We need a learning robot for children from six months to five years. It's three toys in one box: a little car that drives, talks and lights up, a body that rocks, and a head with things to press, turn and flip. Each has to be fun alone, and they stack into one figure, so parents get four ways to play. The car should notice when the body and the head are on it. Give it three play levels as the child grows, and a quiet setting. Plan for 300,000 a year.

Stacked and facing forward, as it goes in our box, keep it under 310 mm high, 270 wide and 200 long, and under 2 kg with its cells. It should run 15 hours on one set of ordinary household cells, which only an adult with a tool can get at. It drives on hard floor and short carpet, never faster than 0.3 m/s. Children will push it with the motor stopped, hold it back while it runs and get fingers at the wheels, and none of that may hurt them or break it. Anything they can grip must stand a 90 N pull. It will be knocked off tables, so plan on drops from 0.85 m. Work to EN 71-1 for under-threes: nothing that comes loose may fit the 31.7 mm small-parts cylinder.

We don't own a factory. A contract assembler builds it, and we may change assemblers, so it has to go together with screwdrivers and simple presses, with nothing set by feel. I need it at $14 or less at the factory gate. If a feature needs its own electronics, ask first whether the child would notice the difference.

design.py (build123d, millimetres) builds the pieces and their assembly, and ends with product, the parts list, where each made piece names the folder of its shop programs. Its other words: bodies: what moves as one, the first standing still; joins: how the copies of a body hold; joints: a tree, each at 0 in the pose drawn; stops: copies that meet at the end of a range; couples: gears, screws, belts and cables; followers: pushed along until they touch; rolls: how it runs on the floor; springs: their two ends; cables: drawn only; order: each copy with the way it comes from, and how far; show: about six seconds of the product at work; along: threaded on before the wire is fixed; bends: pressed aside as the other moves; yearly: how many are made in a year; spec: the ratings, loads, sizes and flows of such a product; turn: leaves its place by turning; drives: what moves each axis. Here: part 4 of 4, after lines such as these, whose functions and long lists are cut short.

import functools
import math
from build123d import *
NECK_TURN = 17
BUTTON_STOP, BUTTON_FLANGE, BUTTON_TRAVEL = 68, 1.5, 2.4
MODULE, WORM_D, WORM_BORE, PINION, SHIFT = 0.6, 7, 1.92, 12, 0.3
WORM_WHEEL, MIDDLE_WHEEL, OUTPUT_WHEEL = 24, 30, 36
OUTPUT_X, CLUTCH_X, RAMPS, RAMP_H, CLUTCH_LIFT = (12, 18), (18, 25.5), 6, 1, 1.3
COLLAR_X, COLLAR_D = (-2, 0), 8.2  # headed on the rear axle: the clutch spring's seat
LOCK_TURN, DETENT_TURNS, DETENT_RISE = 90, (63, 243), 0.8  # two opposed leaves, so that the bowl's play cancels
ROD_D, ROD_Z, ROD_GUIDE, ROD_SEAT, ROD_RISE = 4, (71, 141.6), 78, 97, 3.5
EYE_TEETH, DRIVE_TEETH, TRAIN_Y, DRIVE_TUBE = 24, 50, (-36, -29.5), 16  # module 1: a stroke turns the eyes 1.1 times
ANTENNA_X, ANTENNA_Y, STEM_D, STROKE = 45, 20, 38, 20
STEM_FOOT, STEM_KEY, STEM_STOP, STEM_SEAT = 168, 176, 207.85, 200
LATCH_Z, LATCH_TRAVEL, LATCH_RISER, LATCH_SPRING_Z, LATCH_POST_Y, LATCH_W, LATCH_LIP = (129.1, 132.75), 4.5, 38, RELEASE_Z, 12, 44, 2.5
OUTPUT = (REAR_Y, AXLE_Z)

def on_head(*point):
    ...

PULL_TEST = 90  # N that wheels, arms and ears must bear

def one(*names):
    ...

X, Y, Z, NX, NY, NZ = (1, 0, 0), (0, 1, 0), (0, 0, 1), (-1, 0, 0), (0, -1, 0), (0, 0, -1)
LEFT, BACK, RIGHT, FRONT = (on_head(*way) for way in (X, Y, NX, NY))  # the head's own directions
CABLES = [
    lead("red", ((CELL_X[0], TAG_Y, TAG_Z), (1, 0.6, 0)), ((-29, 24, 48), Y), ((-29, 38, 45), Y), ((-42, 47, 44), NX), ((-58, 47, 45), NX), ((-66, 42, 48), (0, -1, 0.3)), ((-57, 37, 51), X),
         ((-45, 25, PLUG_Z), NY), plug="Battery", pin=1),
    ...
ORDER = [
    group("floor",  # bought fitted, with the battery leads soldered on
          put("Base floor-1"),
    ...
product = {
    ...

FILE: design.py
    "stops": [
        *[{"joint": f"{side.lower()} button", "at": at, "between": one(f"{side} button", stop)} for side in ("Right", "Left") for at, stop in ((0, "Base shell"), (BUTTON_TRAVEL, "Front panel"))],
        {"joint": "clutch", "at": 0, "between": one("Output gear", "Clutch hub")}, {"joint": "clutch", "at": CLUTCH_LIFT, "between": one("Output gear", "Rear axle")},
        {"joint": "rod", "at": ROD_RISE, "between": one("Sensing rod", "Body cover")},
        {"joint": "waist.turn", "at": 0, "between": one("Bowl", "Light hub")}, {"joint": "waist.turn", "at": LOCK_TURN, "between": one("Bowl", "Light hub")},
        {"joint": "antenna", "at": 0, "between": one("Antenna back", "Head back")}, {"joint": "antenna", "at": STROKE, "between": one("Antenna front", "Stem guide")},
        {"joint": "flap", "at": 0, "between": one("Flap", "Flap ear")}, {"joint": "flap", "at": 180, "between": one("Flap", "Flap ear")},
        {"joint": "release", "at": 0, "between": one("Release panel", "Head back")}, {"joint": "release", "at": LATCH_TRAVEL, "between": one("Neck latch", "Gear carrier")},
    ],
    "couples": [
        {"follows": "middle gear", "drive": "rear wheels", "ratio": -OUTPUT_WHEEL / PINION, "between": one("Middle gear", "Output gear")},
        {"follows": "first gear", "drive": "middle gear", "ratio": -MIDDLE_WHEEL / PINION, "between": one("First gear", "Middle gear")},
        {"follows": "rotor", "drive": "first gear", "ratio": -WORM_WHEEL, "between": one("Worm", "First gear")},
        {"follows": "drive gear", "drive": "antenna", "ratio": math.degrees(2 / PINION), "between": one("Rack pinion", "Antenna front")},
        {"follows": "right eye", "drive": "drive gear", "ratio": -DRIVE_TEETH / EYE_TEETH, "between": ["Eye pinion-1", "Drive gear-1"]},
        {"follows": "left eye", "drive": "drive gear", "ratio": -DRIVE_TEETH / EYE_TEETH, "between": ["Eye pinion-2", "Drive gear-1"]},
    ],
    "followers": [
        {"joint": "rod", "between": one("Sensing rod", "Gear carrier"), "toward": 1},
        {"joint": "head sensor", "between": one("Plunger", "Sensing rod"), "toward": -1},
        {"joint": "body sensor", "between": ["Plunger-2", "Bead floor-1"], "toward": -1},
    ],
    # 1.25 mN m at the motor, 180 to 1, 25% through worm and spurs. The clutch limits the peak: on cells run down to 4.8 V the motor still stalls only at 0.17 N m
    "drives": [{"joint": "rear wheels", "by": one("Motor", "Motor shaft"), "rated": 0.055, "peak": 0.15, "speed": 300}],
    "rolls": {"along": list(NY), "wheels": [["front wheels", "Front cap-1", "Front cap-2"], ["rear wheels", "Traction band-1", "Traction band-2"]], "driven_by": "rear wheels"},
    "bends": [["Click leaf-1", "Right claw-1"], ["Click leaf-2", "Left claw-1"], ["Click leaf-3", "Light hub-1"], ["Click leaf-4", "Light hub-1"], ["Click leaf-5", "Ear hub-2"]],
    "springs": [
        {"copy": "Clutch spring-1", "from": ["rear axle", [COLLAR_X[1], *OUTPUT]], "to": ["output gear", [OUTPUT_X[0], *OUTPUT]]},
        {"copy": "Rod spring-1", "from": ["body", [0, 0, ROD_GUIDE]], "to": ["sensing rod", [0, 0, ROD_SEAT]]},
        {"copy": "Antenna spring-1", "from": ["head", on_head(ANTENNA_X, ANTENNA_Y, STEM_FOOT - STROKE)], "to": ["antenna", on_head(ANTENNA_X, ANTENNA_Y, STEM_SEAT)]},
        {"copy": "Latch spring-1", "from": ["head", on_head(0, LATCH_POST_Y, LATCH_SPRING_Z)], "to": ["latch", on_head(0, LATCH_RISER, LATCH_SPRING_Z)]},
    ],
    # Rails: the cells give 6 V through a guard against reversed cells, a resettable fuse of 1.1 A and the level slider, which is the stop.
    # A micropower regulator gives the controller 3.3 V, 0.25 A; a second, which is off while it sleeps, gives the amplifier 3.3 V, 0.5 A. Asleep, the toy draws under 0.02 mA.
    # Motor: a bridge of four MOSFETs on 6 V (5 A), two leads; a shunt lets the controller stop it after a second over 0.7 A.
    # Speaker: a bridged class-D amplifier, two leads; volume (two leads) loads its input. Twelve lamps on 6 V, 0.2 A, on the main board.
    # Inputs of the controller: two buttons and two stack sensors on the main board; level (four leads, with the supply).
    "cables": CABLES,
    "order": ORDER,
    "show": [
        {"move": {"left button": BUTTON_TRAVEL}, "seconds": 0.3},
        {"move": {"left button": 0}, "light": True, "seconds": 0.3},
        {"move": {"rear wheels": 360, "neck.turn": -2 * NECK_TURN}, "seconds": 1.6},
        {"move": {"antenna": STROKE, "left arm": -60, "right arm": 60}, "seconds": 0.9},
        {"move": {"antenna": 0, "left arm": 0, "right arm": 0}, "seconds": 0.8},
        {"move": {"waist.turn": 50, "dial": 180, "flap": 180}, "seconds": 1.1},
        {"move": {"waist.turn": 0, "neck.turn": 0, "flap": 0, "rear wheels": 180}, "seconds": 1.1},
    ],
    "spec": {"size": [None, None, 280], "grams": 1800, "volts": 6, "watts": 2, "run_hours": 15,
             "loads": [{"on": copy, "newtons": PULL_TEST, "way": list(way)} for copy, way in (("Left claw-1", X), ("Dial-1", LEFT), ("Front cap-2", X), ("Neck knob-1", Z))]},
}
